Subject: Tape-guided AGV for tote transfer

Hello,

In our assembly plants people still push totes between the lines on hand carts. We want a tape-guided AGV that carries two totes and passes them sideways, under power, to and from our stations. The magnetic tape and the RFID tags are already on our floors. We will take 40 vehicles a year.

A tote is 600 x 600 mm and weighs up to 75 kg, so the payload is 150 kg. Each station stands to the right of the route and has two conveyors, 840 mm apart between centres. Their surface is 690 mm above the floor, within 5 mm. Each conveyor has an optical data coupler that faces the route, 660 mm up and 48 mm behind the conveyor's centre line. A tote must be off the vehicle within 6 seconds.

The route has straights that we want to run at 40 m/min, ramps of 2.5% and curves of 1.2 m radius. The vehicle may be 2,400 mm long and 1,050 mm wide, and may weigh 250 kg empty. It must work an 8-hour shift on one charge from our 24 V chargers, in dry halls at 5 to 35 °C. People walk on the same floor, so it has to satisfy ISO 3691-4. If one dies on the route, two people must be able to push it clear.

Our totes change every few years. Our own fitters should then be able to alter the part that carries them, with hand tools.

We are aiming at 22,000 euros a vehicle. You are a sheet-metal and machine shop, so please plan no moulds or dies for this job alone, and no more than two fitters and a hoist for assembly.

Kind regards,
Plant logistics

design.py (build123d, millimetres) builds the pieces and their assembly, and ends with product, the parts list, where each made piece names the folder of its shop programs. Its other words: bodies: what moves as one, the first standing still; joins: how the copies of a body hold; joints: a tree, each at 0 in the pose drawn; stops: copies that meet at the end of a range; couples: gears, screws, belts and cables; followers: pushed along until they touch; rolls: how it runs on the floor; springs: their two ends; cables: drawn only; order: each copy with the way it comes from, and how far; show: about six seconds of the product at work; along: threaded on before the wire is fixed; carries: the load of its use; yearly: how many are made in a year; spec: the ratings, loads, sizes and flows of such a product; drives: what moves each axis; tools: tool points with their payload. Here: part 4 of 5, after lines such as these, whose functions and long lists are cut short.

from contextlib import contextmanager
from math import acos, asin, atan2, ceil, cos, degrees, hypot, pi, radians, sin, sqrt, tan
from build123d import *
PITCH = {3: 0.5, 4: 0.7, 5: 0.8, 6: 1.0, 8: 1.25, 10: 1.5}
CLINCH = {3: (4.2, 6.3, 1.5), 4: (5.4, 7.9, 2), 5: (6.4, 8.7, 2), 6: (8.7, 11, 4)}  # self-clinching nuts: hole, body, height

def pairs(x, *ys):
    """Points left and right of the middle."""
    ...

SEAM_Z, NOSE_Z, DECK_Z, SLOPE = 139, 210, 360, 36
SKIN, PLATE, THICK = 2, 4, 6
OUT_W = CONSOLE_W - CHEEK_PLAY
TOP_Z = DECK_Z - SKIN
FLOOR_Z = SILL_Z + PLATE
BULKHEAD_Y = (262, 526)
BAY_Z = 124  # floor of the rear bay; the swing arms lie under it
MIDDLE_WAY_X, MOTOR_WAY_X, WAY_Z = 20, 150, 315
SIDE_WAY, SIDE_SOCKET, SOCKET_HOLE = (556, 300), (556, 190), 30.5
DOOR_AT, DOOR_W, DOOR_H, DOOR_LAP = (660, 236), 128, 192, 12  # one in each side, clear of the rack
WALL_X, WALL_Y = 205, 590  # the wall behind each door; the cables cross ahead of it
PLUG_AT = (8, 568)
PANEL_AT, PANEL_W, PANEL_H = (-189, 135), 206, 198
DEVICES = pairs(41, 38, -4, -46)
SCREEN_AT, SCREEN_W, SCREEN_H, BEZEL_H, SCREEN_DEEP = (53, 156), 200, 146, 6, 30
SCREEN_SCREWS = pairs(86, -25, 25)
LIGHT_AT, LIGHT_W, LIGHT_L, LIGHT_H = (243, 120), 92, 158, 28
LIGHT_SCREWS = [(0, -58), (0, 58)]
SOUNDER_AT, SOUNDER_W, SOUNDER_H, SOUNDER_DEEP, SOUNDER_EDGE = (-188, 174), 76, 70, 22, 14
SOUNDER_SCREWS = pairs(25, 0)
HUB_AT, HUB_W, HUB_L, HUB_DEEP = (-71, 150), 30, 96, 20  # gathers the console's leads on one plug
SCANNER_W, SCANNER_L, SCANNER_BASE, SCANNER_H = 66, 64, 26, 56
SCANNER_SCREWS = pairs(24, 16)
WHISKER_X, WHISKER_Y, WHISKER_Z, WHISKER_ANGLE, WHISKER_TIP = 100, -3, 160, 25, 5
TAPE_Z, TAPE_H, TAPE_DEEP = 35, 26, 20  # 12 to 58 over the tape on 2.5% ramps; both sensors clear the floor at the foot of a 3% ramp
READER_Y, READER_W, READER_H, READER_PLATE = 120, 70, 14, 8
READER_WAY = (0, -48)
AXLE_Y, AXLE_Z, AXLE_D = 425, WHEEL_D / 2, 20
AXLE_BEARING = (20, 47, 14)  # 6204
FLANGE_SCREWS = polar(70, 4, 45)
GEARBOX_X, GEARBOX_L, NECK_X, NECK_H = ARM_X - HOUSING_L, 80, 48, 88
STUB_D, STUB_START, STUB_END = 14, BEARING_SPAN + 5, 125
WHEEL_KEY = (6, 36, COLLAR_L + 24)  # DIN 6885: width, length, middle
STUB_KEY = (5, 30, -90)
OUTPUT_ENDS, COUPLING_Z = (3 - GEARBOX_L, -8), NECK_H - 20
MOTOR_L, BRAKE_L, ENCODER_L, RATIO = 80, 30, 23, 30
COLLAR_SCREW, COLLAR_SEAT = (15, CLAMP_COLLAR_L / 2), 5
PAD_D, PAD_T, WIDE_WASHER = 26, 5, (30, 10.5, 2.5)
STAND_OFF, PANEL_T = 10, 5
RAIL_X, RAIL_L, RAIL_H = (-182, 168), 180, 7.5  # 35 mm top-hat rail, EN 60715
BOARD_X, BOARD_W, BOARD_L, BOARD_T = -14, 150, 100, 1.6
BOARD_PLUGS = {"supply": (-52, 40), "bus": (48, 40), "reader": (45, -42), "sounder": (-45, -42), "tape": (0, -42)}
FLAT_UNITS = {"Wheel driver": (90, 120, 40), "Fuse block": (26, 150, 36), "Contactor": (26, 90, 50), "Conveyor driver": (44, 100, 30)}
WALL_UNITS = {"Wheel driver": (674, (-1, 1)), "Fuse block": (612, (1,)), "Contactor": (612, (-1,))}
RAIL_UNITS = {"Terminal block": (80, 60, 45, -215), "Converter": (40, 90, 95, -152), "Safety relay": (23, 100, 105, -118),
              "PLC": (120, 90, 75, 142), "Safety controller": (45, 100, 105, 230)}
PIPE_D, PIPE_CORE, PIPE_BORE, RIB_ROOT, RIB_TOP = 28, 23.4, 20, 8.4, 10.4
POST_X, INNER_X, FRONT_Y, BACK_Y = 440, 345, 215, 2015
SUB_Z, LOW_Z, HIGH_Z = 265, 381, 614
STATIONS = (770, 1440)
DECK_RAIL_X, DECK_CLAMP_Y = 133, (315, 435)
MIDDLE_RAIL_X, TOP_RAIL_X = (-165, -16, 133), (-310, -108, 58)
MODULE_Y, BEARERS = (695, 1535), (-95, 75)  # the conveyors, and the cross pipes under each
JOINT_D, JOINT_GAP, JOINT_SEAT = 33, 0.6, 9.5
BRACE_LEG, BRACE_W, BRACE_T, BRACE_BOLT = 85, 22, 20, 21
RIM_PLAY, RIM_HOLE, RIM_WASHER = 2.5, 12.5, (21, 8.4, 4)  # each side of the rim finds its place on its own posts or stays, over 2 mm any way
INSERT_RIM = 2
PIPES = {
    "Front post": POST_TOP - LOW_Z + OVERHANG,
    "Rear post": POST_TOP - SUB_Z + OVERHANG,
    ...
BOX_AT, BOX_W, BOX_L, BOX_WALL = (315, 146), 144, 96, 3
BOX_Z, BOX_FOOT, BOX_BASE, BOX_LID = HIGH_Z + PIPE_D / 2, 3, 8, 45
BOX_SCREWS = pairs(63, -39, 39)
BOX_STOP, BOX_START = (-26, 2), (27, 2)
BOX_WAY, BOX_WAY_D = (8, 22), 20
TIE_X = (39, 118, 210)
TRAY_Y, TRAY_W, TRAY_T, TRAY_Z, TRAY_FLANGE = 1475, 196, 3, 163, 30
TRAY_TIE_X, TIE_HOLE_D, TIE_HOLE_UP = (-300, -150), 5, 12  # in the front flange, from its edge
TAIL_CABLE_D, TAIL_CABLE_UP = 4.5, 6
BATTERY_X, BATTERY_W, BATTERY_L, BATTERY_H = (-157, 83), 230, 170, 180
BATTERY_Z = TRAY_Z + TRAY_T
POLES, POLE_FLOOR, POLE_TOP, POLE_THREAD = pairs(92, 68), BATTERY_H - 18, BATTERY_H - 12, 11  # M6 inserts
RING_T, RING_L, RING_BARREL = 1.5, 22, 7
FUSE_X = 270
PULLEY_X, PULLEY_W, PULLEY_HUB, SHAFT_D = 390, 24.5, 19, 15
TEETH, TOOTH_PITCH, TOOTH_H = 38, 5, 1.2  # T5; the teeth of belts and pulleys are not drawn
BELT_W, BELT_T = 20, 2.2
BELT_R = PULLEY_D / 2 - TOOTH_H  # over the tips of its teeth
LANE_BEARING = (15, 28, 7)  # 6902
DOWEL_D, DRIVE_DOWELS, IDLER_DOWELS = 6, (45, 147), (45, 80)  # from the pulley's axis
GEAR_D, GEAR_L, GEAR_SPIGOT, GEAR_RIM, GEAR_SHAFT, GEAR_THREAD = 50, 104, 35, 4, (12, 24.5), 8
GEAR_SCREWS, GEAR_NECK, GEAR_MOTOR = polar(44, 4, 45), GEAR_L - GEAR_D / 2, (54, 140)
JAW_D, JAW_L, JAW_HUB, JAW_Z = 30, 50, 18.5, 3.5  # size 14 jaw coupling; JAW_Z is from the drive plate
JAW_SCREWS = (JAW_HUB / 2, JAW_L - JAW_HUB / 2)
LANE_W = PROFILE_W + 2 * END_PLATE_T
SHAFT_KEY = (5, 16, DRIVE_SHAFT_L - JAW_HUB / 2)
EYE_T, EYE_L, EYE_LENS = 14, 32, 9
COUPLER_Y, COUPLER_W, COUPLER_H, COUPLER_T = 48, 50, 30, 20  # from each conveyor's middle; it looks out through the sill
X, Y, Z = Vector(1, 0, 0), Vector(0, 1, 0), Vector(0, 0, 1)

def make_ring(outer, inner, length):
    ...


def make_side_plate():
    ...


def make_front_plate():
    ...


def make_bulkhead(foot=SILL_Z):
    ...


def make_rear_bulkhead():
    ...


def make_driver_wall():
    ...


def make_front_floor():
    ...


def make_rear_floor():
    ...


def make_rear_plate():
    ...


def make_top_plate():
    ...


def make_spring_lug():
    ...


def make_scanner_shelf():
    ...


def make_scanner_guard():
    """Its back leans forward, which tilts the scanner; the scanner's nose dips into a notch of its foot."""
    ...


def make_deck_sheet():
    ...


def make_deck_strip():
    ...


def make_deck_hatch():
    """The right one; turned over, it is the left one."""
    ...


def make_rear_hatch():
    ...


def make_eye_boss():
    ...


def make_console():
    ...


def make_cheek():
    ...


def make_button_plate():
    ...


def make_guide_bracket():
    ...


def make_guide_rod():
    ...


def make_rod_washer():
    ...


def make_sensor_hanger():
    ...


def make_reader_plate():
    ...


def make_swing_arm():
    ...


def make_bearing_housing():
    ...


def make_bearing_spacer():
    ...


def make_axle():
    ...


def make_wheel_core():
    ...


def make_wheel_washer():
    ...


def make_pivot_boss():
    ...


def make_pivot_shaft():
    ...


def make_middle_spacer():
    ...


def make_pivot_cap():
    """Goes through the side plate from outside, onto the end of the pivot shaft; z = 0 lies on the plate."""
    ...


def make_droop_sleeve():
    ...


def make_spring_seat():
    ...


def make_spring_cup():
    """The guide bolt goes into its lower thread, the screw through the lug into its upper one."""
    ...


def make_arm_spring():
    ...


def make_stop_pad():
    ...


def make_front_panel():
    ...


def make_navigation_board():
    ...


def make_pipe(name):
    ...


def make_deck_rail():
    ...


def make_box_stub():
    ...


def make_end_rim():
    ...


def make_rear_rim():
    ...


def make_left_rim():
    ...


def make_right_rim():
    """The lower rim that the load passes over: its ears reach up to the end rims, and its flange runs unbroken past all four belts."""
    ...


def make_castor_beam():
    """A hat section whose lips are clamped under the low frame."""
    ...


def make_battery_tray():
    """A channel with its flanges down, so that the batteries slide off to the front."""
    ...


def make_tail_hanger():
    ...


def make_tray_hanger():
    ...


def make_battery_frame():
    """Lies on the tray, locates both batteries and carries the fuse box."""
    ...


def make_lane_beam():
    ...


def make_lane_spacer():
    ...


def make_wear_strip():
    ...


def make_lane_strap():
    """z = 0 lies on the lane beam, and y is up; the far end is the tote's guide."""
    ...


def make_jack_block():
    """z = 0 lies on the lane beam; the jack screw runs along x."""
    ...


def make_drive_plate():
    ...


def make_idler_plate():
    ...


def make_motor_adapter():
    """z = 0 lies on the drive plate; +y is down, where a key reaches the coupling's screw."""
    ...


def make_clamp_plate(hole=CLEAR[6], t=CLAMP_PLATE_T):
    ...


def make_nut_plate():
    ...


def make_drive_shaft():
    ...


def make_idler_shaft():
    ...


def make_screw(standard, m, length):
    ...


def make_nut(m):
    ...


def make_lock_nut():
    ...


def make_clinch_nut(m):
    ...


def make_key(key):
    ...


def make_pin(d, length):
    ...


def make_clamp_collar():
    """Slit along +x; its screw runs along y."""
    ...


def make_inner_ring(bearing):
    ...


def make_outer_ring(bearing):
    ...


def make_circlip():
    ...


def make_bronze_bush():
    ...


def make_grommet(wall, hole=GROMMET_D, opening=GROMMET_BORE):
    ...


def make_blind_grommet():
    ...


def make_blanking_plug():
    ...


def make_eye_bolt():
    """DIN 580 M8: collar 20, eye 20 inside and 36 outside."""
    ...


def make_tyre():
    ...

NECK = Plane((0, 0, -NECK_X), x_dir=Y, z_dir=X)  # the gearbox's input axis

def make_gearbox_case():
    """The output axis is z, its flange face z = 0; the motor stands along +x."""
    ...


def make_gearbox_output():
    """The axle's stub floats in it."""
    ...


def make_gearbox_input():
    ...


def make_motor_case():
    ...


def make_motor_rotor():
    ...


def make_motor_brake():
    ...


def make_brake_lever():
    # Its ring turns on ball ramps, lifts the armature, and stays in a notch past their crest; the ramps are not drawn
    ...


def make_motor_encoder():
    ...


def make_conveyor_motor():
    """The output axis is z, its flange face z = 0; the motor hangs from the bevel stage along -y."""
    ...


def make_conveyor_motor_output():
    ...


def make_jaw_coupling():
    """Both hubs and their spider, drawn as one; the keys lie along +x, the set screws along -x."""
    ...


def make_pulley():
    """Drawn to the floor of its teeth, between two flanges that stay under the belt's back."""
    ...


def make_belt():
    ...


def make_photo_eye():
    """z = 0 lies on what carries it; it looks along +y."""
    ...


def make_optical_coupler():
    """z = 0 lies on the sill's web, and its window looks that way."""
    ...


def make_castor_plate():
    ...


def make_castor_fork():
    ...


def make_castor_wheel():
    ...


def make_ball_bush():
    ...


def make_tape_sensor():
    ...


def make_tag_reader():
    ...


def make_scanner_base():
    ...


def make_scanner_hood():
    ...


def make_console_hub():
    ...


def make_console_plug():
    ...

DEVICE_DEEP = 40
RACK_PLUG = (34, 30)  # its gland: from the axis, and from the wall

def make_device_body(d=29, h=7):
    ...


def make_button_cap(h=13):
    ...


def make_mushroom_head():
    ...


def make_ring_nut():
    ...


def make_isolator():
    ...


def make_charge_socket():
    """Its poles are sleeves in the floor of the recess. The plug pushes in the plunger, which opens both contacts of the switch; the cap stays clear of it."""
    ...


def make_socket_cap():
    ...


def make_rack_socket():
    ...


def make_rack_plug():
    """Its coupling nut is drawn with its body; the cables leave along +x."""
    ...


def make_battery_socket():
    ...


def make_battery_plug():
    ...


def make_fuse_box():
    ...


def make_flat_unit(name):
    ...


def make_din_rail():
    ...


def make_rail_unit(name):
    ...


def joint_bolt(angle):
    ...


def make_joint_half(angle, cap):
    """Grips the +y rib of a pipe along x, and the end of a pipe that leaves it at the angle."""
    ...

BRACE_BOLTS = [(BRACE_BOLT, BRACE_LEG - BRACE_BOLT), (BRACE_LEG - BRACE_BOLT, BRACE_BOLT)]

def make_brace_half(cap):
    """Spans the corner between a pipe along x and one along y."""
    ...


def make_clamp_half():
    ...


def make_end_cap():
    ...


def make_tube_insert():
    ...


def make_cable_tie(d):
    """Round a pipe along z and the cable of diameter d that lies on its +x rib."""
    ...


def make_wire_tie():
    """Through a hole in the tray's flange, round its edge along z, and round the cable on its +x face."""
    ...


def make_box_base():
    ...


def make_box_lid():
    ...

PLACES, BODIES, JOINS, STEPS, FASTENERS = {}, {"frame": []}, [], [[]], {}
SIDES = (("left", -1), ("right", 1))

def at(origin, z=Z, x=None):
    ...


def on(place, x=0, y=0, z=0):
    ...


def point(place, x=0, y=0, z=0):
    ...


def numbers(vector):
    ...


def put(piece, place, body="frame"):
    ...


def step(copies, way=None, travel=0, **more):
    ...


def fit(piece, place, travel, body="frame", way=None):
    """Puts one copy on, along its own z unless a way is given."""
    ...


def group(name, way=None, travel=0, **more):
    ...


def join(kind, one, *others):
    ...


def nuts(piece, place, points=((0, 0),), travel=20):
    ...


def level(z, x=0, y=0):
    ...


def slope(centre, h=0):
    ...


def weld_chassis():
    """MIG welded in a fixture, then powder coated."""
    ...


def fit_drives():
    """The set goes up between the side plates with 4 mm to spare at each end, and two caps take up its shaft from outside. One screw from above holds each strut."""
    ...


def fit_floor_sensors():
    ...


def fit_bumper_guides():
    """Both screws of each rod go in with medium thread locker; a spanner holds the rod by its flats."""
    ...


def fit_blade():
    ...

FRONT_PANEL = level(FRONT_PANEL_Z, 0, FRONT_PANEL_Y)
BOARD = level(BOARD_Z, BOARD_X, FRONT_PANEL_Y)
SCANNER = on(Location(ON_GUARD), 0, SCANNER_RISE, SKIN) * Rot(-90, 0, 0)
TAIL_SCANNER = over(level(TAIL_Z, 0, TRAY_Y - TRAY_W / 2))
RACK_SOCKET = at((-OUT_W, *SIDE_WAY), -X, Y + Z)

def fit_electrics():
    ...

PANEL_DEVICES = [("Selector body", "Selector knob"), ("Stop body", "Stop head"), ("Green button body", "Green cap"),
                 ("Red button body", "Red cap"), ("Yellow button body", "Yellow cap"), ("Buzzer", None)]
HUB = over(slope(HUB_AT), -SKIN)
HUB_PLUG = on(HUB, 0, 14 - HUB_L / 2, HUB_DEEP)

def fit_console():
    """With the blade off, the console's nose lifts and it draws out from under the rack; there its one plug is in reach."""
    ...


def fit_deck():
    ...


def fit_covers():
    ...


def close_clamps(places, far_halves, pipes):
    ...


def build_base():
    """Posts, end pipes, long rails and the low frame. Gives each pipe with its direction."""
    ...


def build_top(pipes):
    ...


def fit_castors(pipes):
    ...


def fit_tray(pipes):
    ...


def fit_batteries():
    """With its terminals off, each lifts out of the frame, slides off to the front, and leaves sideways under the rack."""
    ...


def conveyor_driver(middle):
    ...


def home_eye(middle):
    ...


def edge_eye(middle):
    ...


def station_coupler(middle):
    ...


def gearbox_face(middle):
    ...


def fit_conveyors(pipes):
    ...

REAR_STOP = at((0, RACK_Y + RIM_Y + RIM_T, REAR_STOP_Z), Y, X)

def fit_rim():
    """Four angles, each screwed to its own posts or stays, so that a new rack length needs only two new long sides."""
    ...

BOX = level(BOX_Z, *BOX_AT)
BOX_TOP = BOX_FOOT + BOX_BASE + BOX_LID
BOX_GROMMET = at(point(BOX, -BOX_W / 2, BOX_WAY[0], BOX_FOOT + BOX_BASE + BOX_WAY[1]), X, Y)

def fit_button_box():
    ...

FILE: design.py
def fit_ties(pipes, tray):
    ties = [("Cable tie", (x, FRONT_Y, HIGH_Z), X, -Z, ("cross", FRONT_Y, HIGH_Z)) for x in TIE_X]
    ties += [("Cable tie", (TOP_RAIL_X[2], 410, HIGH_Z), Y, -Z, ("top", TOP_RAIL_X[2]))]
    crosses = [(-60, MODULE_Y[0] + BEARERS[0]), (-200, BACK_Y)] + [(0, middle + BEARERS[1]) for middle in MODULE_Y]
    ties += [("Cable tie", (x, y, HIGH_Z), X, -Z, ("cross", y, HIGH_Z)) for x, y in crosses]
    ties += [("Cable tie", (-INNER_X, y, LOW_Z), Y, rib, ("inner", -1)) for y, rib in ((915, -X), (1400, -X), (1850, -X), (1020, X), (1280, X), (945, Z), (1350, Z))]
    ties += [("Long cable tie", (MIDDLE_RAIL_X[2], y, LOW_Z), Y, -Z, ("middle", MIDDLE_RAIL_X[2])) for y in (1170, 1260)]
    for piece, centre, along, rib, pipe in ties:
        tie = put(piece, at(centre, along, rib))
        step(tie, in_place="tied")
        join("tie", tie, pipes[pipe][0])
    for x in TRAY_TIE_X:
        tie = put("Wire tie", at((x, TRAY_Y - TRAY_W / 2, BATTERY_Z - TRAY_FLANGE), X, Y))
        step(tie, in_place="tied")
        join("tie", tie, tray)


def fit_rack():
    spots = [(side, y) for y in DECK_CLAMP_Y for _, side in SIDES]
    places = [level(LOW_Z, side * DECK_RAIL_X, y) for side, y in spots]
    nuts("Deck strip", level(TOP_Z), pairs(DECK_RAIL_X, 0))
    halves = [put("Clamp half", place * Rot(0, 180, 0)) for place in places]
    step(halves, Z, 20)
    with group("rack", Z, 450):
        pipes = build_base()
        fit_castors(pipes)
        build_top(pipes)
        tray = fit_tray(pipes)
        fit_conveyors(pipes)
        fit_rim()
        fit_button_box()
        fit_ties(pipes, tray)
    close_clamps(places, halves, [pipes["deck", side][0] for side, _ in spots])
    fit("Rack plug", RACK_SOCKET, 25)


weld_chassis()
fit_drives()
fit_floor_sensors()
fit_bumper_guides()
fit_electrics()
fit_covers()
fit_deck()
fit_rack()
fit_console()
fit_blade()
fit_batteries()

# ---------------------------------------------------------------- cables

# A sheathed cable holds all the cores of its device, and ends in a plug that is not drawn
CABLES = []
PLUS, MINUS, SHEATH, SIGNAL = "#a8262b plastic", "#17171a plastic", "#101012 plastic", "#7d8084 plastic"
RIBBON = ("#6b4226", "#b5302c", "#d9772b", "#d8c64a", "#3f7d4a", "#35558f", "#6a4686", "#85858a", "#e6e4de", "#1a1a1c")


def cable(d, finish, *corners, arm=None):
    """A cable along straight runs, its corners rounded to 3.3 diameters or more; its first run may ride on an arm."""
    corners = [Vector(c) for c in corners]
    ways = [(b - a).normalized() for a, b in zip(corners, corners[1:])]
    through = [(corners[0], ways[0])]
    for before, corner, after, into, out in zip(corners, corners[1:], corners[2:], ways, ways[1:]):
        room = min((corner - before).length, (after - corner).length) / 2 - 0.5
        half = tan(radians(into.get_angle(out) / 2))
        cut = max(3.3 * d * half, min(room, 8 * d * half))
        through += [(corner - into * cut, into), (corner + out * cut, out)]
    through.append((corners[-1], ways[-1]))
    CABLES.append({"d": d, "finish": finish, "through": [[arm if arm and k < 2 else "frame", numbers(p), numbers(way)] for k, (p, way) in enumerate(through)]})


def twin(d, apart, *corners):
    """A red and a black wire side by side."""
    for finish, side in ((PLUS, -0.5), (MINUS, 0.5)):
        cable(d, finish, *[Vector(c) + Vector(apart) * side for c in corners])


def wall_terminal(name, side, z, y=0):
    return Vector(side * (WALL_X + FLAT_UNITS[name][2]), WALL_UNITS[name][0] + y, z)


def rail_terminal(name, x, row):
    _, length, height, place = RAIL_UNITS[name]
    return point(FRONT_PANEL, place + x, row * (length / 2 - 8), PANEL_T + RAIL_H + height)


def board_plug(name):
    return point(BOARD, *BOARD_PLUGS[name], BOARD_T)


def to_x(p, x):
    return Vector(x, p.Y, p.Z)


def to_y(p, y):
    return Vector(p.X, y, p.Z)


def to_z(p, z):
    return Vector(p.X, p.Y, z)


def behind(a, b, y):
    """From one terminal to another, by way of the plane y."""
    return a, to_y(a, y), to_y(b, y), b


def above(a, b, z):
    return a, to_z(a, z), to_z(b, z), b


LANE_Y = WALL_Y - 9  # where the cables cross the rear bay
SOCKET_BACK = OUT_W - 50


def into_lane(terminal, reach, z=None):
    """From a terminal behind a door out to x = reach, and forward to the lane."""
    out = to_x(terminal, reach if terminal.X > 0 else -reach)
    return [terminal, out, Vector(out.X, LANE_Y, z or out.Z)]


def along_floor(start, end, y, z=BAY_Z + 8):
    """Across the rear bay from right to left, lying on its floor."""
    return [(200, y, start.Z), (110, y, z), (-110, y, z), (-200, y, end.Z)]


def to_front_bay(side, x, z, height, end):
    """From the lane through the middle grommet on that side of both bulkheads, at x and z from its centre, to a terminal in the front bay."""
    x, z, y = side * MIDDLE_WAY_X + x, WAY_Z + z, BULKHEAD_Y[0] - 32 - z
    return [(x, LANE_Y, z), (x, y, z), (x, y, height), to_z(end, height), end]


def wire_batteries():
    poles = [Vector(x + u, TRAY_Y + v + RING_L, BATTERY_Z + POLE_TOP + RING_BARREL / 2) for x in BATTERY_X for u, v in POLES]
    fuse = lambda x, y: Vector(FUSE_X + x, TRAY_Y + y, BATTERY_Z + PLATE + 45)
    cable(7, MINUS, *behind(poles[1], poles[2], 1600))
    cable(7, PLUS, poles[3], to_y(poles[3], 1600), (255, 1600, 290), to_z(fuse(-15, 15), 290), fuse(-15, 15))
    cable(7, MINUS, poles[0], to_y(poles[0], 1640), (285, 1640, 300), to_z(fuse(15, 15), 300), fuse(15, 15))
    deck, hatch = TOP_Z + 4.4, DECK_Z + 4.4
    loop = [(-122, 670), (-210, 735), (-280, 700), (-290, 630), (-255, 555), (-190, 522), (-126, 529)]
    rail = [(MIDDLE_RAIL_X[2], y, LOW_Z - PIPE_D / 2 - 4.3) for y in (1315, 1110)]
    cable(8.5, SHEATH, fuse(0, -17), to_z(fuse(0, -17), 345), (270, 1365, 345), *rail, (-75, 1020, 345), (-70, 925, 404), (10, 810, 404), (12, 725, 404), (-20, 660, hatch),
          (-84, 645, hatch + 3), *[(x, y, deck) for x, y in loop], (-95, 540, hatch + 1), (-55, PLUG_AT[1], DECK_Z + 5.5), (PLUG_AT[0] - 30, PLUG_AT[1], DECK_Z + 5.5))
    (y, way), pole = SIDE_WAY, SIDE_SOCKET[1] + 8
    twin(4.5, Y * 6, (PLUG_AT[0] + 12, PLUG_AT[1], DECK_Z + 5), (60, PLUG_AT[1], DECK_Z + 3), (192, 605, DECK_Z + 2), (276, 608, TOP_Z + 3),
         (321, 590, TOP_Z + 3), (321, y, way), (222, y, way), (222, y, pole), (SOCKET_BACK, y, pole))


def wire_supply():
    """From the isolator to the fuse block, and on to what it feeds."""
    fuse = lambda z: wall_terminal("Fuse block", 1, z)
    contactor = lambda z: wall_terminal("Contactor", -1, z)
    driver = lambda side: wall_terminal("Wheel driver", side, DOOR_AT[1] - 47, -10)
    y, z = SIDE_SOCKET
    twin(4.5, Z * 6, (SOCKET_BACK, y - 6, z - 6), (228, y - 6, z - 6), (228, LANE_Y, z - 6), *into_lane(fuse(z - 6), 272)[::-1])
    twin(4, Z * 5, fuse(170), to_x(fuse(170), 262), to_x(driver(1), 262), driver(1))
    out, socket = into_lane(fuse(200), 268), Vector(-SOCKET_BACK, y, z)
    twin(4.5, Z * 6, *out, *along_floor(out[0], socket, LANE_Y)[:3], (-170, y, z), socket)
    out = into_lane(fuse(214), 268)
    twin(4, Z * 5, *out, *along_floor(out[0], out[0], LANE_Y + 5), (-284, LANE_Y + 5, 214), to_x(driver(-1), -284), driver(-1))
    out = into_lane(fuse(228), 268)
    twin(3, Z * 4, *out, *along_floor(out[0], out[0], LANE_Y, BAY_Z + 20), *into_lane(contactor(228), 272)[::-1])
    socket = Vector(-SOCKET_BACK, SIDE_WAY[0], SIDE_WAY[1] - 7)
    twin(3, Z * 4, *into_lane(contactor(268), 272), (-232, LANE_Y, 268), to_x(socket, -232), socket)
    cable(4.5, SHEATH, *into_lane(fuse(250), 268), (130, LANE_Y, 250), *to_front_bay(1, -5, -5, 205, rail_terminal("Converter", 0, 1)))
    cable(4, SIGNAL, *into_lane(contactor(250), 272), (-130, LANE_Y, 250), *to_front_bay(-1, -5, -5, 203, rail_terminal("Safety relay", 6, 1)))  # coil, mirror contact
    switch = Vector(-SOCKET_BACK, y, z + 10)  # the charge socket's two NC contacts: four cores, into both channels of the stop loop
    cable(4, SIGNAL, switch, to_x(switch, -190), (-110, LANE_Y, 240), *to_front_bay(-1, 0, -8, 195, rail_terminal("Terminal block", 34, 1)))


def wire_drives():
    top = DOOR_AT[1] + 47
    safety = lambda x: rail_terminal("Safety controller", x, 1)
    for name, side in SIDES:
        arm, motor = f"{name} arm", Vector(side * (GEARBOX_X - NECK_X), AXLE_Y, AXLE_Z + NECK_H)
        terminal = lambda y: wall_terminal("Wheel driver", side, top, y)
        # Motor and encoder: each loops forward, which gives the arm its slack, and runs back to the driver
        for d, socket, loop, (x, z), y, reach in ((7, (-38, 61), 300, (0, -5), -34, 272), (5, (-33, MOTOR_L + BRAKE_L + 10), 320, (0, 5), -20, 281)):
            start, x, z = motor + (0, *socket), side * (MOTOR_WAY_X + x), WAY_Z + z
            cable(d, SHEATH, start, to_y(start, loop), (x + side * 55, loop, z), (x, 470, z), (x, LANE_Y, z), *into_lane(terminal(y), reach, z)[::-1], arm=arm)
        # Brake coil and the switch of its lever: forward to the safety controller
        start, x, end = motor + (0, -35, MOTOR_L + 15), side * MOTOR_WAY_X, safety(15 + 3 * side)
        cable(4, SHEATH, start, to_y(start, 355), (side * 70, 335, 190), (x, 315, 200), (x, 292, WAY_Z), (x, 245, WAY_Z), (x, 245, 212), to_z(end, 212), end, arm=arm)
        # Safe torque off, two channels
        cable(4, SIGNAL, *into_lane(terminal(0), 288, 335), (side * 130, LANE_Y, 335), *to_front_bay(side, 5 * side, 5, 218 + 3 * side, safety(3 * side)))
        # The encoder's tracks, looped through at the driver's plug, for the safe speed check
        cable(4, SIGNAL, *into_lane(terminal(-10), 287, 259), (side * 200, LANE_Y, 259), (side * 150, LANE_Y - 7, 275), (side * 70, LANE_Y - 7, 275),
              *to_front_bay(side, 6, -5, 233 + 3 * side, safety(3 * side - 15)))
    bus = lambda side, y: wall_terminal("Wheel driver", side, top, y)  # RS-485
    cable(3.5, SIGNAL, *into_lane(bus(1, 16), 262, 342), *into_lane(bus(-1, 16), 262, 342)[::-1])
    cable(3.5, SIGNAL, *into_lane(bus(1, 30), 268, 328), (130, LANE_Y, 328), *to_front_bay(1, -5, 5, 228, rail_terminal("PLC", -50, 1)))


def from_rack_plug(x, z):
    """One of the five cables that leave the rack's plug and run back over the left door."""
    start = point(RACK_SOCKET, RACK_PLUG[0], 0, RACK_PLUG[1]) + Vector(x, -z / sqrt(2), z / sqrt(2))
    rise = 353 + z - start.Z
    return [start, start + (0, rise, rise)]


def wire_conveyors():
    rail = INNER_X - PIPE_D / 2 - 3.1
    for middle, (_, side) in zip(MODULE_Y, SIDES):
        terminal = lambda end, z: point(conveyor_driver(middle), z, 37 * end, FLAT_UNITS["Conveyor driver"][2])
        socket, start = point(gearbox_face(middle), 0, -GEAR_MOTOR[1] - 8, -GEAR_NECK), terminal(1, 10)
        cable(6, SHEATH, start, to_x(start, -275), (-275, middle + 130, 650), (-290, middle + 190, 570), (-320, socket.Y, 470), to_z(socket, 470), socket)
        eye, end = point(home_eye(middle), 0, -8, EYE_T / 2), terminal(1, 0)
        cable(3.5, SHEATH, eye, to_z(eye, 634), to_x(end, eye.X), end)
        eye, end, bearer = point(edge_eye(middle), 0, -8, EYE_T / 2), terminal(-1, 10), middle + BEARERS[1]
        under = HIGH_Z - PIPE_D / 2 - 2.5
        cable(3.5, SHEATH, eye, to_z(eye, 636), (330, middle, 636), (230, middle + 20, under), (150, middle + 20, under), (80, bearer - 1.8, under), (-60, bearer - 1.8, under),
              (-110, middle + 30, under), (-150, middle, 622), (-265, middle, 622), to_x(end, -265), end)
        coupler, end = point(station_coupler(middle), z=COUPLER_T + 5), terminal(-1, 0)
        cable(3.5, SHEATH, coupler, to_x(coupler, 390), (330, middle + 5, 636), (230, middle + 24, under), (150, middle + 24, under), (80, bearer + 1.8, under),
              (-62, bearer + 1.8, under), (-112, middle + 34, under), (-150, middle + 5, 622), (-272, middle + 5, 622), to_x(end, -272), end)
        # Motor supply, logic supply and RS-485, from the rack's plug
        end = terminal(-side, -10)
        if side < 0:
            plug = from_rack_plug(3.3, 3.3)
            cable(6, SHEATH, *plug, to_y(plug[1], 742), (plug[1].X, 742, 580), to_x(end, -290), end)
        else:
            plug, upright = from_rack_plug(3.3, -3.3), Vector(-320, STATIONS[1] + 24, 404)
            cable(6, SHEATH, *plug, to_y(plug[1], 900), (-rail, 990, LOW_Z), (-rail, 1340, LOW_Z), to_y(upright, 1405), upright, to_z(upright, 585), to_x(end, -300), end)


def wire_stop_buttons():
    inside = lambda centre, z: point(BOX, *centre, BOX_TOP - z)
    stop, start = inside(BOX_STOP, 35), inside(BOX_START, 35)
    cable(3, SIGNAL, stop + X * 11, start - X * 11)
    grommet, under, bearer, rail = BOX_GROMMET.position, HIGH_Z - PIPE_D / 2 - 3, MODULE_Y[0] + BEARERS[0], TOP_RAIL_X[2]
    plug = from_rack_plug(-3.3, 3.3)
    cable(6, SHEATH, (stop.X - 9, grommet.Y, grommet.Z), grommet - X * 34, (212, 150, under - 5), (244, FRONT_Y, under), (15, FRONT_Y, under), (rail, 330, under),
          (rail, 500, under), (0, bearer, under), (-130, bearer, under), (-170, 670, 580), (-321, 734, 580), (-321, 734, 400), to_y(plug[1], 700), *plug[::-1])
    plug, rail, back = from_rack_plug(-3.3, -3.3), -INNER_X - PIPE_D / 2 - 3.6, point(REAR_STOP, z=-DEVICE_DEEP)
    cable(5, SHEATH, *plug, to_y(plug[1], 790), (rail - 4, 835, plug[1].Z), (rail, 885, LOW_Z), (rail, 1930, LOW_Z), (-410, 1985, 430), (-410, 1985, 560),
          (-330, BACK_Y, under), (-150, BACK_Y, under), (-100, 1965, under), (-40, 1945, 640), to_y(back, 1945), back)
    # The tail scanner: tied inside the tray's front flange, up round its left end, and forward on the left inner rail
    plug, socket, top = from_rack_plug(-8.6, 0), point(TAIL_SCANNER, -SCANNER_W / 2 - 6, -16, 14), LOW_Z + PIPE_D / 2 + 3.4
    tied = Vector(0, TRAY_Y - TRAY_W / 2 + TRAY_T + TAIL_CABLE_D / 2 + 0.1, BATTERY_Z - TRAY_FLANGE + TAIL_CABLE_UP)
    cable(TAIL_CABLE_D, SHEATH, *plug, to_y(plug[1], 785), (-378, 825, plug[1].Z), (-378, 865, top), (-INNER_X, 910, top), (-INNER_X, 1375, top), (-390, socket.Y, top),
          (-390, socket.Y, tied.Z), to_x(tied, TRAY_TIE_X[0] - 20), to_x(tied, TRAY_TIE_X[1] + 10), (-115, socket.Y, tied.Z), to_x(socket, -75), socket)
    # Behind the rack's socket: both stop loops, the start button, the tail scanner, and the conveyors' logic supply and RS-485
    socket = Vector(-SOCKET_BACK, SIDE_WAY[0], SIDE_WAY[1] + 5)
    cable(7, SIGNAL, socket, to_x(socket, -200), (-150, SIDE_WAY[0], 285), (-90, LANE_Y, 300), *to_front_bay(-1, 5, 3, 224, rail_terminal("Terminal block", 26, 1)))


def wire_console():
    """Every lead ends at the hub; its one cable lies in a loop long enough to follow the console out."""
    def to_hub(k, depth):
        terminal = on(HUB, 7 * (1 if k % 2 else -1), HUB_L / 2 - 6 - 11 * (k // 2), HUB_DEEP)
        return point(terminal, z=depth), terminal.position

    for k, centre in enumerate(DEVICES[::-1]):
        back = on(slope(PANEL_AT, SKIN - DEVICE_DEEP), *centre)
        cable(4, SIGNAL, back.position, point(back, z=-16 - 5 * (k % 2)), *to_hub(2 * k, 32 + 5 * (k % 2)))
    socket = on(slope(SCREEN_AT, -SCREEN_DEEP - 6), 0, 16)
    cable(5, SIGNAL, socket.position, point(socket, z=-20), *to_hub(9, 34))
    cable(4, SIGNAL, slope(LIGHT_AT).position, slope(LIGHT_AT, -50).position, *to_hub(7, 28))
    sounder = Vector(SOUNDER_AT[0], 0, SOUNDER_AT[1])
    cable(4, SIGNAL, sounder, sounder + Y * 40, slope((-150, 50), -60).position, *to_hub(1, 42))
    for k, (_, side) in zip((3, 5), SIDES):
        switch = Vector(side * WHISKER_X, 40, WHISKER_Z)
        cable(3.5, SHEATH, switch, switch + Y * 25, slope((side * 80, 130), -46).position if side > 0 else switch + (10, 50, 40), *to_hub(k, 24 if side > 0 else 48))
    end, plug, z = rail_terminal("Terminal block", -4, -1), on(HUB_PLUG, z=22), 238
    turn = point(plug, z=(plug.position.Z - z) / cos(radians(SLOPE)))
    cable(9, SIGNAL, plug.position, turn, to_x(turn, 150), (150, end.Y, z), to_z(end, z), end)


def wire_front_bay():
    block_way = lambda k, row: rail_terminal("Terminal block", 8 * k - 36, row)
    relay = lambda x, row: rail_terminal("Safety relay", x, row)
    safety = lambda x: rail_terminal("Safety controller", x, -1)
    plc = lambda x, row: rail_terminal("PLC", x, row)
    # control rail
    twin(2, Y * 4, *above(rail_terminal("Converter", 0, -1), block_way(9, -1), 185))
    twin(2, Y * 4, *above(block_way(6, 1), relay(-6, 1), 200))
    twin(2, Y * 4, *above(block_way(5, 1), plc(-35, 1), 195))
    twin(2, X * 3.8, *above(block_way(4, 1), board_plug("supply"), 189))
    twin(1.6, X * 3.8, *above(block_way(7, -1), board_plug("sounder"), 212))
    cable(6, SIGNAL, *above(block_way(2, 1), plc(-20, 1), 215))  # buttons, lamps, screen and the conveyors' RS-485
    cable(4, SIGNAL, *above(block_way(8, -1), relay(-6, -1), 205))  # stop loop and reset
    cable(5, SIGNAL, *above(relay(4, -1), safety(-18), 200))  # supply, and the controller's outputs in series with the relay's contacts
    cable(4.5, SIGNAL, *above(block_way(6, -1), safety(-9), 222))  # tail scanner
    cable(3.5, SIGNAL, *above(relay(0, 1), plc(-5, 1), 197))
    cable(3.5, SIGNAL, *above(safety(16), plc(-20, -1), 195))  # state of the safety circuit and the brake levers; the PLC's requests for brakes and transfer
    cable(4, SIGNAL, *above(board_plug("bus"), plc(10, 1), 205))
    # front scanner: its protective field and the choice of fields at the safety controller; its warning fields to the PLC
    for z, end in ((2.2, safety(4)), (-2.2, plc(0, -1))):
        socket = point(SCANNER, -SCANNER_W / 2 - 6, -16, 14 + z)
        cable(4, SHEATH, socket, to_x(socket, -56), (-56, socket.Y + 30, 209 + z), (-30, 92, 209 + z), (end.X - 40, 92, 209 + z), to_z(end, 209 + z), end)
    # floor sensors
    reader, end = Vector(READER_WAY[0], READER_Y + READER_WAY[1], FLOOR_Z - READER_H / 2), board_plug("reader")
    cable(3.5, SHEATH, to_y(reader, READER_Y - READER_W / 2), reader, to_z(reader, 110), to_z(end, 110), end)
    end, plug = board_plug("tape"), 5 - THICK - TAPE_DEEP
    for k, colour in enumerate(RIBBON):
        x = (k - 4.5) * 2.54
        cable(2.4, f"{colour} plastic", (x, plug, TAPE_Z + TAPE_H + 5), (x, plug, 80), (x, -34, 110), (x + end.X / 2, -34, 148),
              (x + end.X, 10, 153), (x + end.X, end.Y, 153), end + X * x)


wire_batteries()
wire_supply()
wire_drives()
wire_conveyors()
wire_stop_buttons()
wire_console()
wire_front_bay()

# ---------------------------------------------------------------- product

WHITE, BLACK, ZINC, ALUMINIUM, CAST = "#efede6 paint", "#141416 plastic", "zinc steel", "aluminium", "#8d8d88 paint"
S235, DC01, STAINLESS, PROFILE, ALLOY, SHAFT = "mild steel S235", "steel DC01", "stainless steel 304", "aluminium 6063-T6", "aluminium 6061-T6", "hardened shaft steel"


def made(material, finish, *names):
    return {n: {"folder": n.lower().replace(" ", "_").replace("-", "_"), "material": material, "finish": finish} for n in names}


def bought(name, finish, material, grams, *threads, **more):
    return {"bought": name, "finish": finish, "material": material, "grams": grams, **({"threads": [t for some in threads for t in some]} if threads else {}), **more}


def thread(m, z0, z1, points=((0, 0),), plane=Plane.XY, male=False, pitch=None):
    ends = lambda p, z: numbers(plane.from_local_coords((*p, z)))
    return [{"male": male, "d": m, "pitch": pitch or PITCH[m], "from": ends(p, z0), "to": ends(p, z1)} for p in points]


def device(name, body, cap, body_finish, cap_finish):
    barrel = thread(22, 0, -16, male=True, pitch=1)
    return {body: bought(name, body_finish, "PA6", 30, barrel), **({cap: bought(name, cap_finish, "PC", 6)} if cap else {})}


GEARBOX = "right-angle planetary gearbox 60 mm, 30:1, hollow keyed output 14 mm"
SERVO = "brushless servo motor 24 V 200 W 0.64 N m 3000 rpm, with 1 N m spring brake, its latching hand release with switch, and 1000-line encoder"
GEARMOTOR = "brushless geared motor 24 V 90 W with Hall sensors, on a right-angle planetary gearbox size 050, 50:1, 14 N m, keyed shaft 12 mm"
CASTOR = "swivel castor 150 x 46 with foot guard, crowned polyurethane wheel, 250 kg"
SWITCH = "rod limit switch M12 with spring return, 2 NC, 24 V"
SCANNER_UNIT = "safety laser scanner 24 V 4 W, 270 degrees, 70 ms, 2 safe outputs, 2 warning outputs, switched fields"
SCREEN = "7-inch touch panel 24 V 6 W"
LIGHT = "wall-mounted LED signal light, 3 tiers, 24 V 3 W"
COVER_HINGE = "acrylic hinge 28 mm"
HUB_UNIT = "wiring hub, 36 ways, with its keyed and latched plug"
RED, GREEN = "#c62f2a plastic", "#1f9d62 plastic"

PIECES = {
    **made(S235, WHITE, "Top plate", "Side plate", "Bulkhead", "Rear bulkhead", "Driver wall", "Spring lug", "Front plate", "Front floor", "Rear plate",
           "Rear floor", "Scanner shelf", "Guide bracket", "Stop bracket", "Clamp plate"),
    **made(DC01, WHITE, "Console", "Cheek", "Button plate", "Scanner guard", "Side door", "Wheel cover", "Rear hatch"),
    **made(S235, ZINC, "Swing arm", "Spring seat", "Spring cup", "Droop sleeve", "Pivot boss", "Pivot cap", "Middle spacer", "Bearing spacer",
           "Wheel washer", "Rod washer", "Eye boss", "Nut plate", "Lane strap", "Jack block", "Hold-down", "Battery frame", "Deck rail"),
    **made(S235, "#3c3e40 paint", "Castor beam"),

    **made("galvanised steel DX51D", ZINC, "Screen clamp", "Battery tray", "Tray hanger", "Tail hanger"),
    **made("aluminium 5052-H32", ALUMINIUM, "Front panel"),
    **made(STAINLESS, "polished stainless steel", "Deck sheet", "Deck strip", "Deck hatch", "End rim", "Rear rim", "Left rim", "Right rim"),
    **made("aluminium 5052-H32", WHITE, "Bumper blade"),
    **made("aluminium 5052-H32", "#1c1c1e paint", "Sensor hanger", "Nameplate"),
    **made(PROFILE, ALUMINIUM, *PIPES, "Lane beam", "Lane spacer"),
    **made(ALLOY, ALUMINIUM, "Bearing housing", "Idler plate", "Motor adapter"),
    **made(ALLOY, "#666c6e anodised aluminium", "Drive plate"),
    **made("steel C45", "steel", "Axle", "Drive shaft", "Idler shaft"),
    **made(SHAFT, "steel", "Guide rod", "Pivot shaft"),  # bought hardened and ground to h6
    **made("cast iron", "cast iron", "Wheel core"),
    **made("spring steel", ZINC, "Arm spring", "Bumper spring"),
    **made("acrylic", "clear", "Screen cover"),
    **made("acetal (POM)", BLACK, "Reader plate"),
    **made("HDPE", "#22346e plastic", "Wear strip"),
    **made("HDPE", "#e8e8e2 plastic", "Slide pad"),
    **made("rubber", "black rubber", "Stop pad"),
    **made("FR4", "green", "Navigation board"),
    **{piece: {"bought": f"{standard} M{m}x{length}"} for piece, (standard, m, length) in FASTENERS.items()},
    **{f"Nut M{m}": {"bought": f"ISO4032 M{m}"} for m in (3, 6, 8)},
    "Stud M3": {"bought": "STUD M3x10", "finish": WHITE},
    "Dowel 6x45": {"bought": f"ISO2338 {DOWEL_D}x{LANE_W}"},
    "Thin nut M12": {"bought": "ISO4035 M12x1"},
    "Lock nut M8": {"bought": "ISO7040 M8"},
    **{f"Clinch nut M{m}": {"bought": f"CLINCH M{m}"} for m in CLINCH},
    "Standoff M3": {"bought": f"STANDOFF M3x{STAND_OFF}"},
    **{f"{ring} ring {size}": {"bought": f"BEARING {size}"} for ring in ("Inner", "Outer") for size in (6204, 6902)},
    "Circlip": bought("circlip DIN 471 20 x 1.2", "blackened steel", "spring steel", 2),
    "Wide washer M10": bought("wide washer DIN 9021 10.5 x 30 x 2.5", ZINC, S235, 12),
    "Thick washer M8": bought("thick washer DIN 7349 8.4 x 21 x 4", "stainless steel", STAINLESS, 9),
    "Clamp collar": bought("slit clamp collar 20 x 40 x 15", "blackened steel", "steel C45", 100, thread(5, -0.75, -12, [COLLAR_SCREW], Plane.XZ)),
    "Key 5x16": bought("parallel key DIN 6885 A 5 x 5 x 16", "steel", "steel C45", 3),
    "Key 5x30": bought("parallel key DIN 6885 A 5 x 5 x 30", "steel", "steel C45", 6),
    "Key 6x36": bought("parallel key DIN 6885 A 6 x 6 x 36", "steel", "steel C45", 10),
    "Bronze bush": bought("flanged sintered bronze bush 20 x 26 x 20", "bronze", "sintered bronze", 36),
    "Ball bush": bought("flanged linear ball bush LMK16UU", "blackened steel", "bearing steel 100Cr6", 105),
    "Panel spacer": bought("spacer sleeve 10 x 4.3 x 10", ZINC, S235, 4),
    "Wall grommet": bought("rubber grommet for a 30 mm hole, 4 mm wall", "black rubber", "rubber", 4),
    "Deck grommet": bought("blind rubber grommet for a 30 mm hole, 6 mm wall", "black rubber", "rubber", 5),
    "Box grommet": bought("rubber grommet for a 20 mm hole and a 6 mm cable", "black rubber", "rubber", 3),
    "Blanking plug": bought("blanking plug for an 18 mm hole, 6 mm wall", "#efede6 plastic", "LDPE", 1),
    "Eye bolt": bought("eye bolt M8 DIN 580, 140 kg", ZINC, S235, 50, thread(8, 0, -13, male=True)),
    "Tyre": bought("cast polyurethane tread 150 x 50, 93 Shore A", "#b8442a plastic", "TPU", 480),
    "Gearbox case": bought(GEARBOX, ALUMINIUM, "aluminium A380", 1250, thread(5, NECK_H, NECK_H - 10, FLANGE_SCREWS, NECK)),
    "Gearbox output": bought(GEARBOX, "steel", "alloy steel 42CrMo4", 250),
    "Gearbox input": bought(GEARBOX, "steel", "alloy steel 42CrMo4", 200, thread(4, STUB_D / 2, 11, [(0, COUPLING_Z)], Plane.YZ)),
    "Motor case": bought(SERVO, "#232326 paint", "aluminium A380", 750),
    "Motor rotor": bought(SERVO, "steel", "steel C45", 350),
    "Motor brake": bought(SERVO, "blackened steel", "steel C45", 400),
    "Brake lever": bought(SERVO, ZINC, S235, 120),
    "Motor encoder": bought(SERVO, BLACK, "PA6", 80),
    "Conveyor motor": bought(GEARMOTOR, "#8f9294 paint", "aluminium A380", 1750, thread(4, 0, -GEAR_THREAD, GEAR_SCREWS)),
    "Conveyor motor output": bought(GEARMOTOR, "steel", "steel C45", 150),
    "Jaw coupling": bought("jaw coupling size 14, 30 x 50, keyed bores 12 and 15, 12.5 N m, 25 peak", "blackened steel", "steel C45", 170,
                           *[thread(4, -JAW_D / 2, -d / 2, [(0, z)], Plane.YZ) for d, z in zip((SHAFT_D, GEAR_SHAFT[0]), JAW_SCREWS)]),
    "Belt": bought(f"timing belt T5 x {BELT_W}, {2 * 2 * PULLEY_X // TOOTH_PITCH + TEETH} teeth, polyurethane with steel cords, teeth faced with nylon", "#22346e plastic", "TPU", 80),
    "Pulley": bought(f"timing pulley T5, {TEETH} teeth, low flanges, bore 15 H7", ALUMINIUM, ALLOY, 145, thread(5, SHAFT_D / 2, BELT_R, plane=Plane.YZ)),
    "Photo-eye": bought("diffuse photoelectric sensor 24 V", BLACK, "ABS", 20),
    "Optical coupler": bought("optical data coupler 24 V 2 W, 4 bits each way, range 1 m", BLACK, "ABS", 45),
    "Castor plate": bought(CASTOR, ZINC, S235, 480),
    "Castor fork": bought(CASTOR, "#2c2d2f paint", S235, 950),
    "Castor wheel": bought(CASTOR, "#2a2a2c plastic", "TPU", 900),
    "Bumper switch": bought(SWITCH, "chrome", "brass C360", 30, thread(12, 0, -40, male=True, pitch=1)),
    "Switch rod": bought(SWITCH, "#77736e paint", "stainless steel 304", 10),
    "Tape sensor": bought("magnetic tape sensor, 8 points, 24 V, 10 to 60 mm over the tape", BLACK, "ABS", 150),
    "Tag reader": bought("RFID tag reader RS-485, 24 V 2 W", BLACK, "ABS", 110),
    "Scanner base": bought(SCANNER_UNIT, "#1e5f9e paint", "aluminium A380", 150, thread(3, 0, 8, SCANNER_SCREWS, Plane.XZ)),
    "Scanner hood": bought(SCANNER_UNIT, "#0d0d12 plastic", "PC", 60),
    "Touchscreen": bought(SCREEN, "#08080a plastic", "ABS", 520, thread(4, -SCREEN_DEEP, 9 - SCREEN_DEEP, SCREEN_SCREWS)),
    "Screen glass": bought(SCREEN, "#101218 plastic", "glass", 40),
    "Hinge foot": bought(COVER_HINGE, "#cfc8c2 plastic", "acrylic", 2),
    "Hinge leaf": bought(COVER_HINGE, "#cfc8c2 plastic", "acrylic", 1),
    "Light housing": bought(LIGHT, "#d2d0ca plastic", "ABS", 190, thread(4, 0, 9, LIGHT_SCREWS)),
    "Light lens": bought(LIGHT, "#9a9a9c plastic", "PC", 20),
    "Sounder": bought("melody sounder 24 V 2 W", "#c5c3b2 plastic", "ABS", 110, thread(4, 0, 9, SOUNDER_SCREWS)),
    **device("selector switch 22 mm, 24 V", *PANEL_DEVICES[0], BLACK, BLACK),
    **device("emergency stop button 22 mm, 2 NC, 24 V", *PANEL_DEVICES[1], BLACK, RED),
    **device("lit push button 22 mm, green, 24 V", *PANEL_DEVICES[2], "#55565a plastic", GREEN),
    **device("lit push button 22 mm, red, 24 V", *PANEL_DEVICES[3], "#55565a plastic", "#6e1a24 plastic"),
    **device("lit push button 22 mm, yellow, 24 V", *PANEL_DEVICES[4], "#55565a plastic", "#dcd470 plastic"),
    **device("panel buzzer 22 mm, 24 V", *PANEL_DEVICES[5], "#2a2a30 plastic", None),
    **device("emergency stop button 22 mm with yellow collar, 2 NC, 24 V", "Box stop body", "Box stop head", "#dba53c plastic", RED),
    **device("push button 22 mm, green, 24 V", "Box button body", "Box green cap", BLACK, "#1c7a4c plastic"),
    "Ring nut M22": bought("ring nut M22 x 1", BLACK, "PA6", 2, thread(22, 0, 6, pitch=1)),
    "Isolator": bought("battery isolator switch with flange, 2 poles, 48 V 100 A", RED, "PA6", 150),
    "Charge socket": bought("keyed touch-proof charging socket with flange, 2 female poles 30 A, and a switch with 2 NC contacts that the plug forces open", BLACK, "PA6", 90),
    "Socket cap": bought("rubber cap for a 42 mm socket", "black rubber", "rubber", 6),
    "Rack socket": bought("keyed female flange socket, 4 poles 16 A and 24 signal poles", BLACK, "PA6", 60, thread(26, 4, 16, male=True, pitch=1.5)),
    "Rack plug": bought("keyed angle plug, 4 poles 16 A and 24 signal poles, with a gland for 5 cables", BLACK, "PA6", 60, thread(26, 4, 17, pitch=1.5)),
    "Console hub": bought(HUB_UNIT, "#8a8c8e plastic", "PA6", 70),
    "Console plug": bought(HUB_UNIT, BLACK, "PA6", 20),
    "Battery socket": bought("keyed battery socket, 2 poles, 60 A", "#3a2a2c plastic", "PA6", 10),
    "Battery plug": bought("keyed battery plug, 2 poles, 60 A", BLACK, "PA6", 8),
    "Battery": bought("sealed lead-acid battery 12 V 60 Ah, M6 insert terminals", "#0e0f12 plastic", "ABS", 18500, thread(6, POLE_TOP, POLE_TOP - POLE_THREAD, POLES)),
    "Ring terminal": bought("crimp ring terminal M6, 10 mm2", "chrome", "copper", 4),
    "Pole boot": bought("rubber boot for a 16 mm insert terminal", "black rubber", "rubber", 5),
    "Fuse box": bought("battery fuse box with 30 A MIDI fuse", BLACK, "PA6", 120),
    "Wheel driver": bought("servo driver 24 V 15 A, 30 A peak, with two-channel safe torque off, encoder loop-through and RS-485", "#2b2d31 paint", ALLOY, 450),
    "Conveyor driver": bought("brushless motor driver 24 V 8 A with its own logic supply, an enable input, 6 inputs, 4 outputs and RS-485", "#2b2d31 paint", ALLOY, 160),
    "Contactor": bought("DC contactor 24 V 20 A with mirror contact", "#8a8c8e plastic", "PA6", 180),
    "Fuse block": bought("distribution block with blade fuses, 80 A", BLACK, "PA6", 160),
    "DIN rail": bought("top-hat rail 35 x 7.5 EN 60715", ZINC, DC01, 55),
    "PLC": bought("PLC 24 V 8 W, 16 inputs, 14 outputs, RS-485", "#3a3c40 plastic", "ABS", 450),
    "Safety relay": bought("safety relay 24 V, 2 channels, 4 safe contacts, manual reset", "#e3c21c plastic", "PA6", 190),
    "Safety controller": bought("safety controller 24 V 5 W, 2 encoder inputs for safe speed and standstill, 8 safe inputs, 12 safe outputs 2 A", "#e3c21c plastic", "PA6", 320),
    "Converter": bought("isolated DC converter 24 V to 24 V 100 W", "#9aa0a6 plastic", "ABS", 380),
    "Terminal block": bought("three-deck terminal block, 60 ways, 24 A", "#8a8c8e plastic", "PA6", 140),
    "Joint base": bought("pipe joint 28 mm, 90 degrees, threaded half", CAST, "aluminium A380", 26, thread(6, -JOINT_GAP / 2, -15, [joint_bolt(90)])),
    "Joint cap": bought("pipe joint 28 mm, 90 degrees, plain half", CAST, "aluminium A380", 24),
    "Angle joint base": bought("pipe joint 28 mm, 45 degrees, threaded half", CAST, "aluminium A380", 36, thread(6, -JOINT_GAP / 2, -15, [joint_bolt(45)])),
    "Angle joint cap": bought("pipe joint 28 mm, 45 degrees, plain half", CAST, "aluminium A380", 34),
    "Brace base": bought("corner brace for 28 mm pipe, threaded half", ALUMINIUM, "aluminium A380", 44, thread(6, -JOINT_GAP / 2, -BRACE_T / 2, BRACE_BOLTS)),
    "Brace cap": bought("corner brace for 28 mm pipe, plain half", ALUMINIUM, "aluminium A380", 42),
    "Clamp half": bought("block clamp half DIN 3015 for 28 mm pipe", "#7d8582 paint", "aluminium A380", 55),
    "End cap": bought("end cap for 28 mm pipe", "#8b8b8e plastic", "TPE", 4),
    "Tube insert": bought("knurled tube insert M8 for a 20 mm bore", ZINC, "zinc", 40, thread(8, INSERT_RIM, -24)),
    "Cable tie": bought("cable tie 4 x 150 mm", "#f0f0ec plastic", "PA6", 1, flexible=True),
    "Long cable tie": bought("cable tie 4 x 200 mm", BLACK, "PA6", 1, flexible=True),
    "Wire tie": bought("cable tie 2.5 x 100 mm", BLACK, "PA6", 0.3, flexible=True),
    "Box base": bought("push button enclosure for 2 devices, base", "#a39c88 plastic", "ABS", 65, thread(4, BOX_FOOT + BOX_BASE, BOX_FOOT, BOX_SCREWS)),
    "Box lid": bought("push button enclosure for 2 devices, lid", "#a39c88 plastic", "ABS", 120),
}
for piece in FASTENERS:
    PIECES[piece]["finish"] = "blackened steel" if piece.startswith(("Cap screw", "Set screw")) else ZINC

PAYLOAD = 150


def copies(piece, shape):
    return [place * shape for place in PLACES[piece]]


def fasteners(piece):
    return copies(piece, make_screw(*FASTENERS[piece]))


if __name__ == "__main__":
    assembly = Compound(children=[
        *copies("Top plate", make_top_plate()),  # Top plate
        *copies("Side plate", make_side_plate()),  # Side plate
        *copies("Bulkhead", make_bulkhead()),  # Bulkhead
        *copies("Rear bulkhead", make_rear_bulkhead()),  # Rear bulkhead
        *copies("Driver wall", make_driver_wall()),  # Driver wall
        *copies("Spring lug", make_spring_lug()),  # Spring lug
        *copies("Front plate", make_front_plate()),  # Front plate
        *copies("Front floor", make_front_floor()),  # Front floor
        *copies("Rear plate", make_rear_plate()),  # Rear plate
        *copies("Rear floor", make_rear_floor()),  # Rear floor
        *copies("Scanner shelf", make_scanner_shelf()),  # Scanner shelf
        *copies("Clinch nut M5", make_clinch_nut(5)),  # Clinch nut M5
        *copies("Wall grommet", make_grommet(PLATE)),  # Wall grommet
        *copies("Deck grommet", make_blind_grommet()),  # Deck grommet
        *copies("Blanking plug", make_blanking_plug()),  # Blanking plug
        *copies("Pivot shaft", make_pivot_shaft()),  # Pivot shaft
        *copies("Middle spacer", make_middle_spacer()),  # Middle spacer
        *copies("Swing arm", make_swing_arm()),  # Swing arm
        *copies("Pivot boss", make_pivot_boss()),  # Pivot boss
        *copies("Bronze bush", make_bronze_bush()),  # Bronze bush
        *copies("Spring seat", make_spring_seat()),  # Spring seat
        *copies("Bearing housing", make_bearing_housing()),  # Bearing housing
        *copies("Outer ring 6204", make_outer_ring(AXLE_BEARING)),  # Outer ring 6204
        *copies("Inner ring 6204", make_inner_ring(AXLE_BEARING)),  # Inner ring 6204
        *copies("Bearing spacer", make_bearing_spacer()),  # Bearing spacer
        *copies("Axle", make_axle()),  # Axle
        *copies("Circlip", make_circlip()),  # Circlip
        *copies("Key 5x30", make_key(STUB_KEY)),  # Key 5x30
        *copies("Key 6x36", make_key(WHEEL_KEY)),  # Key 6x36
        *copies("Wheel core", make_wheel_core()),  # Wheel core
        *copies("Tyre", make_tyre()),  # Tyre
        *copies("Wheel washer", make_wheel_washer()),  # Wheel washer
        *copies("Gearbox case", make_gearbox_case()),  # Gearbox case
        *copies("Gearbox output", make_gearbox_output()),  # Gearbox output
        *copies("Gearbox input", make_gearbox_input()),  # Gearbox input
        *copies("Motor case", make_motor_case()),  # Motor case
        *copies("Motor rotor", make_motor_rotor()),  # Motor rotor
        *copies("Motor brake", make_motor_brake()),  # Motor brake
        *copies("Brake lever", make_brake_lever()),  # Brake lever
        *copies("Motor encoder", make_motor_encoder()),  # Motor encoder
        *copies("Wide washer M10", make_ring(*WIDE_WASHER)),  # Wide washer M10
        *copies("Stop pad", make_stop_pad()),  # Stop pad
        *copies("Arm spring", make_arm_spring()),  # Arm spring
        *copies("Spring cup", make_spring_cup()),  # Spring cup
        *copies("Droop sleeve", make_droop_sleeve()),  # Droop sleeve
        *copies("Clamp collar", make_clamp_collar()),  # Clamp collar
        *copies("Pivot cap", make_pivot_cap()),  # Pivot cap
        *copies("Reader plate", make_reader_plate()),  # Reader plate
        *copies("Tag reader", make_tag_reader()),  # Tag reader
        *copies("Sensor hanger", make_sensor_hanger()),  # Sensor hanger
        *copies("Tape sensor", make_tape_sensor()),  # Tape sensor
        *copies("Ball bush", make_ball_bush()),  # Ball bush
        *copies("Guide bracket", make_guide_bracket()),  # Guide bracket
        *copies("Guide rod", make_guide_rod()),  # Guide rod
        *copies("Rod washer", make_rod_washer()),  # Rod washer
        *copies("Panel spacer", make_ring(10, 4.3, STAND_OFF)),  # Panel spacer
        *copies("Front panel", make_front_panel()),  # Front panel
        *copies("Standoff M3", make_ring(4.2, 3, STAND_OFF)),  # Standoff M3
        *copies("Navigation board", make_navigation_board()),  # Navigation board
        *copies("DIN rail", make_din_rail()),  # DIN rail
        *copies("Terminal block", make_rail_unit("Terminal block")),  # Terminal block
        *copies("Converter", make_rail_unit("Converter")),  # Converter
        *copies("Safety relay", make_rail_unit("Safety relay")),  # Safety relay
        *copies("Safety controller", make_rail_unit("Safety controller")),  # Safety controller
        *copies("PLC", make_rail_unit("PLC")),  # PLC
        *copies("Wheel driver", make_flat_unit("Wheel driver")),  # Wheel driver
        *copies("Conveyor driver", make_flat_unit("Conveyor driver")),  # Conveyor driver
        *copies("Contactor", make_flat_unit("Contactor")),  # Contactor
        *copies("Fuse block", make_flat_unit("Fuse block")),  # Fuse block
        *copies("Charge socket", make_charge_socket()),  # Charge socket
        *copies("Isolator", make_isolator()),  # Isolator
        *copies("Socket cap", make_socket_cap()),  # Socket cap
        *copies("Rack socket", make_rack_socket()),  # Rack socket
        *copies("Rack plug", make_rack_plug()),  # Rack plug
        *copies("Scanner guard", make_scanner_guard()),  # Scanner guard
        *copies("Scanner base", make_scanner_base()),  # Scanner base
        *copies("Scanner hood", make_scanner_hood()),  # Scanner hood
        *copies("Deck sheet", make_deck_sheet()),  # Deck sheet
        *copies("Deck strip", make_deck_strip()),  # Deck strip
        *copies("Deck hatch", make_deck_hatch()),  # Deck hatch
        *copies("Rear hatch", make_rear_hatch()),  # Rear hatch
        *copies("Eye boss", make_eye_boss()),  # Eye boss
        *copies("Eye bolt", make_eye_bolt()),  # Eye bolt
        *copies("Battery socket", make_battery_socket()),  # Battery socket
        *copies("Battery plug", make_battery_plug()),  # Battery plug
        *copies("Clamp half", make_clamp_half()),  # Clamp half
        *copies("Front post", make_pipe("Front post")),  # Front post
        *copies("Rear post", make_pipe("Rear post")),  # Rear post
        *copies("Tube insert", make_tube_insert()),  # Tube insert
        *copies("End cap", make_end_cap()),  # End cap
        *copies("Joint base", make_joint_half(90, False)),  # Joint base
        *copies("Cross pipe", make_pipe("Cross pipe")),  # Cross pipe
        *copies("Joint cap", make_joint_half(90, True)),  # Joint cap
        *copies("Long rail", make_pipe("Long rail")),  # Long rail
        *copies("Brace base", make_brace_half(False)),  # Brace base
        *copies("Brace cap", make_brace_half(True)),  # Brace cap
        *copies("Inner cross pipe", make_pipe("Inner cross pipe")),  # Inner cross pipe
        *copies("Upright", make_pipe("Upright")),  # Upright
        *copies("Angle joint base", make_joint_half(45, False)),  # Angle joint base
        *copies("Diagonal", make_pipe("Diagonal")),  # Diagonal
        *copies("Angle joint cap", make_joint_half(45, True)),  # Angle joint cap
        *copies("Outer leg", make_pipe("Outer leg")),  # Outer leg
        *copies("Castor rail", make_pipe("Castor rail")),  # Castor rail
        *copies("Inner leg", make_pipe("Inner leg")),  # Inner leg
        *copies("Deck rail", make_deck_rail()),  # Deck rail
        *copies("Middle rail", make_pipe("Middle rail")),  # Middle rail
        *copies("Top rail", make_pipe("Top rail")),  # Top rail
        *copies("Box stub", make_box_stub()),  # Box stub
        *copies("Castor beam", make_castor_beam()),  # Castor beam
        *copies("Clinch nut M6", make_clinch_nut(6)),  # Clinch nut M6
        *copies("Castor plate", make_castor_plate()),  # Castor plate
        *copies("Castor fork", make_castor_fork()),  # Castor fork
        *copies("Castor wheel", make_castor_wheel()),  # Castor wheel
        *copies("Lock nut M8", make_lock_nut()),  # Lock nut M8
        *copies("Battery tray", make_battery_tray()),  # Battery tray
        *copies("Tray hanger", make_tray_hanger()),  # Tray hanger
        *copies("Tail hanger", make_tail_hanger()),  # Tail hanger
        *copies("Battery frame", make_battery_frame()),  # Battery frame
        *copies("Nut M8", make_nut(8)),  # Nut M8
        *copies("Fuse box", make_fuse_box()),  # Fuse box
        *copies("Lane spacer", make_lane_spacer()),  # Lane spacer
        *copies("Photo-eye", make_photo_eye()),  # Photo-eye
        *copies("Optical coupler", make_optical_coupler()),  # Optical coupler
        *copies("Lane beam", make_lane_beam()),  # Lane beam
        *copies("Wear strip", make_wear_strip()),  # Wear strip
        *copies("Lane strap", make_lane_strap()),  # Lane strap
        *copies("Dowel 6x45", make_pin(DOWEL_D, LANE_W)),  # Dowel 6x45
        *copies("Jack block", make_jack_block()),  # Jack block
        *copies("Nut M6", make_nut(6)),  # Nut M6
        *copies("Drive plate", make_drive_plate()),  # Drive plate
        *copies("Outer ring 6902", make_outer_ring(LANE_BEARING)),  # Outer ring 6902
        *copies("Inner ring 6902", make_inner_ring(LANE_BEARING)),  # Inner ring 6902
        *copies("Pulley", make_pulley()),  # Pulley
        *copies("Clamp plate", make_clamp_plate()),  # Clamp plate
        *copies("Nut plate", make_nut_plate()),  # Nut plate
        *copies("Idler plate", make_idler_plate()),  # Idler plate
        *copies("Idler shaft", make_idler_shaft()),  # Idler shaft
        *copies("Belt", make_belt()),  # Belt
        *copies("Drive shaft", make_drive_shaft()),  # Drive shaft
        *copies("Key 5x16", make_key(SHAFT_KEY)),  # Key 5x16
        *copies("Conveyor motor", make_conveyor_motor()),  # Conveyor motor
        *copies("Conveyor motor output", make_conveyor_motor_output()),  # Conveyor motor output
        *copies("Jaw coupling", make_jaw_coupling()),  # Jaw coupling
        *copies("Motor adapter", make_motor_adapter()),  # Motor adapter
        *copies("Left rim", make_left_rim()),  # Left rim
        *copies("Right rim", make_right_rim()),  # Right rim
        *copies("End rim", make_end_rim()),  # End rim
        *copies("Rear rim", make_rear_rim()),  # Rear rim
        *copies("Left stay", make_pipe("Left stay")),  # Left stay
        *copies("Right stay", make_pipe("Right stay")),  # Right stay
        *copies("Thick washer M8", make_ring(*RIM_WASHER)),  # Thick washer M8
        *copies("Box base", make_box_base()),  # Box base
        *copies("Box lid", make_box_lid()),  # Box lid
        *copies("Box stop body", make_device_body(38, 13)),  # Box stop body
        *copies("Box stop head", make_mushroom_head()),  # Box stop head
        *copies("Ring nut M22", make_ring_nut()),  # Ring nut M22
        *copies("Box button body", make_device_body(32, 13)),  # Box button body
        *copies("Box green cap", make_button_cap(21)),  # Box green cap
        *copies("Box grommet", make_grommet(BOX_WALL, BOX_WAY_D, 6.2)),  # Box grommet
        *copies("Cable tie", make_cable_tie(6)),  # Cable tie
        *copies("Long cable tie", make_cable_tie(8.5)),  # Long cable tie
        *copies("Wire tie", make_wire_tie()),  # Wire tie
        *copies("Console", make_console()),  # Console
        *copies("Cheek", make_cheek()),  # Cheek
        *copies("Clinch nut M4", make_clinch_nut(4)),  # Clinch nut M4
        *copies("Clinch nut M3", make_clinch_nut(3)),  # Clinch nut M3
        *copies("Stud M3", make_pin(3, 10)),  # Stud M3
        *copies("Console hub", make_console_hub()),  # Console hub
        *copies("Console plug", make_console_plug()),  # Console plug
        *copies("Nut M3", make_nut(3)),  # Nut M3
        *copies("Button plate", make_button_plate()),  # Button plate
        *copies("Selector body", make_device_body()),  # Selector body
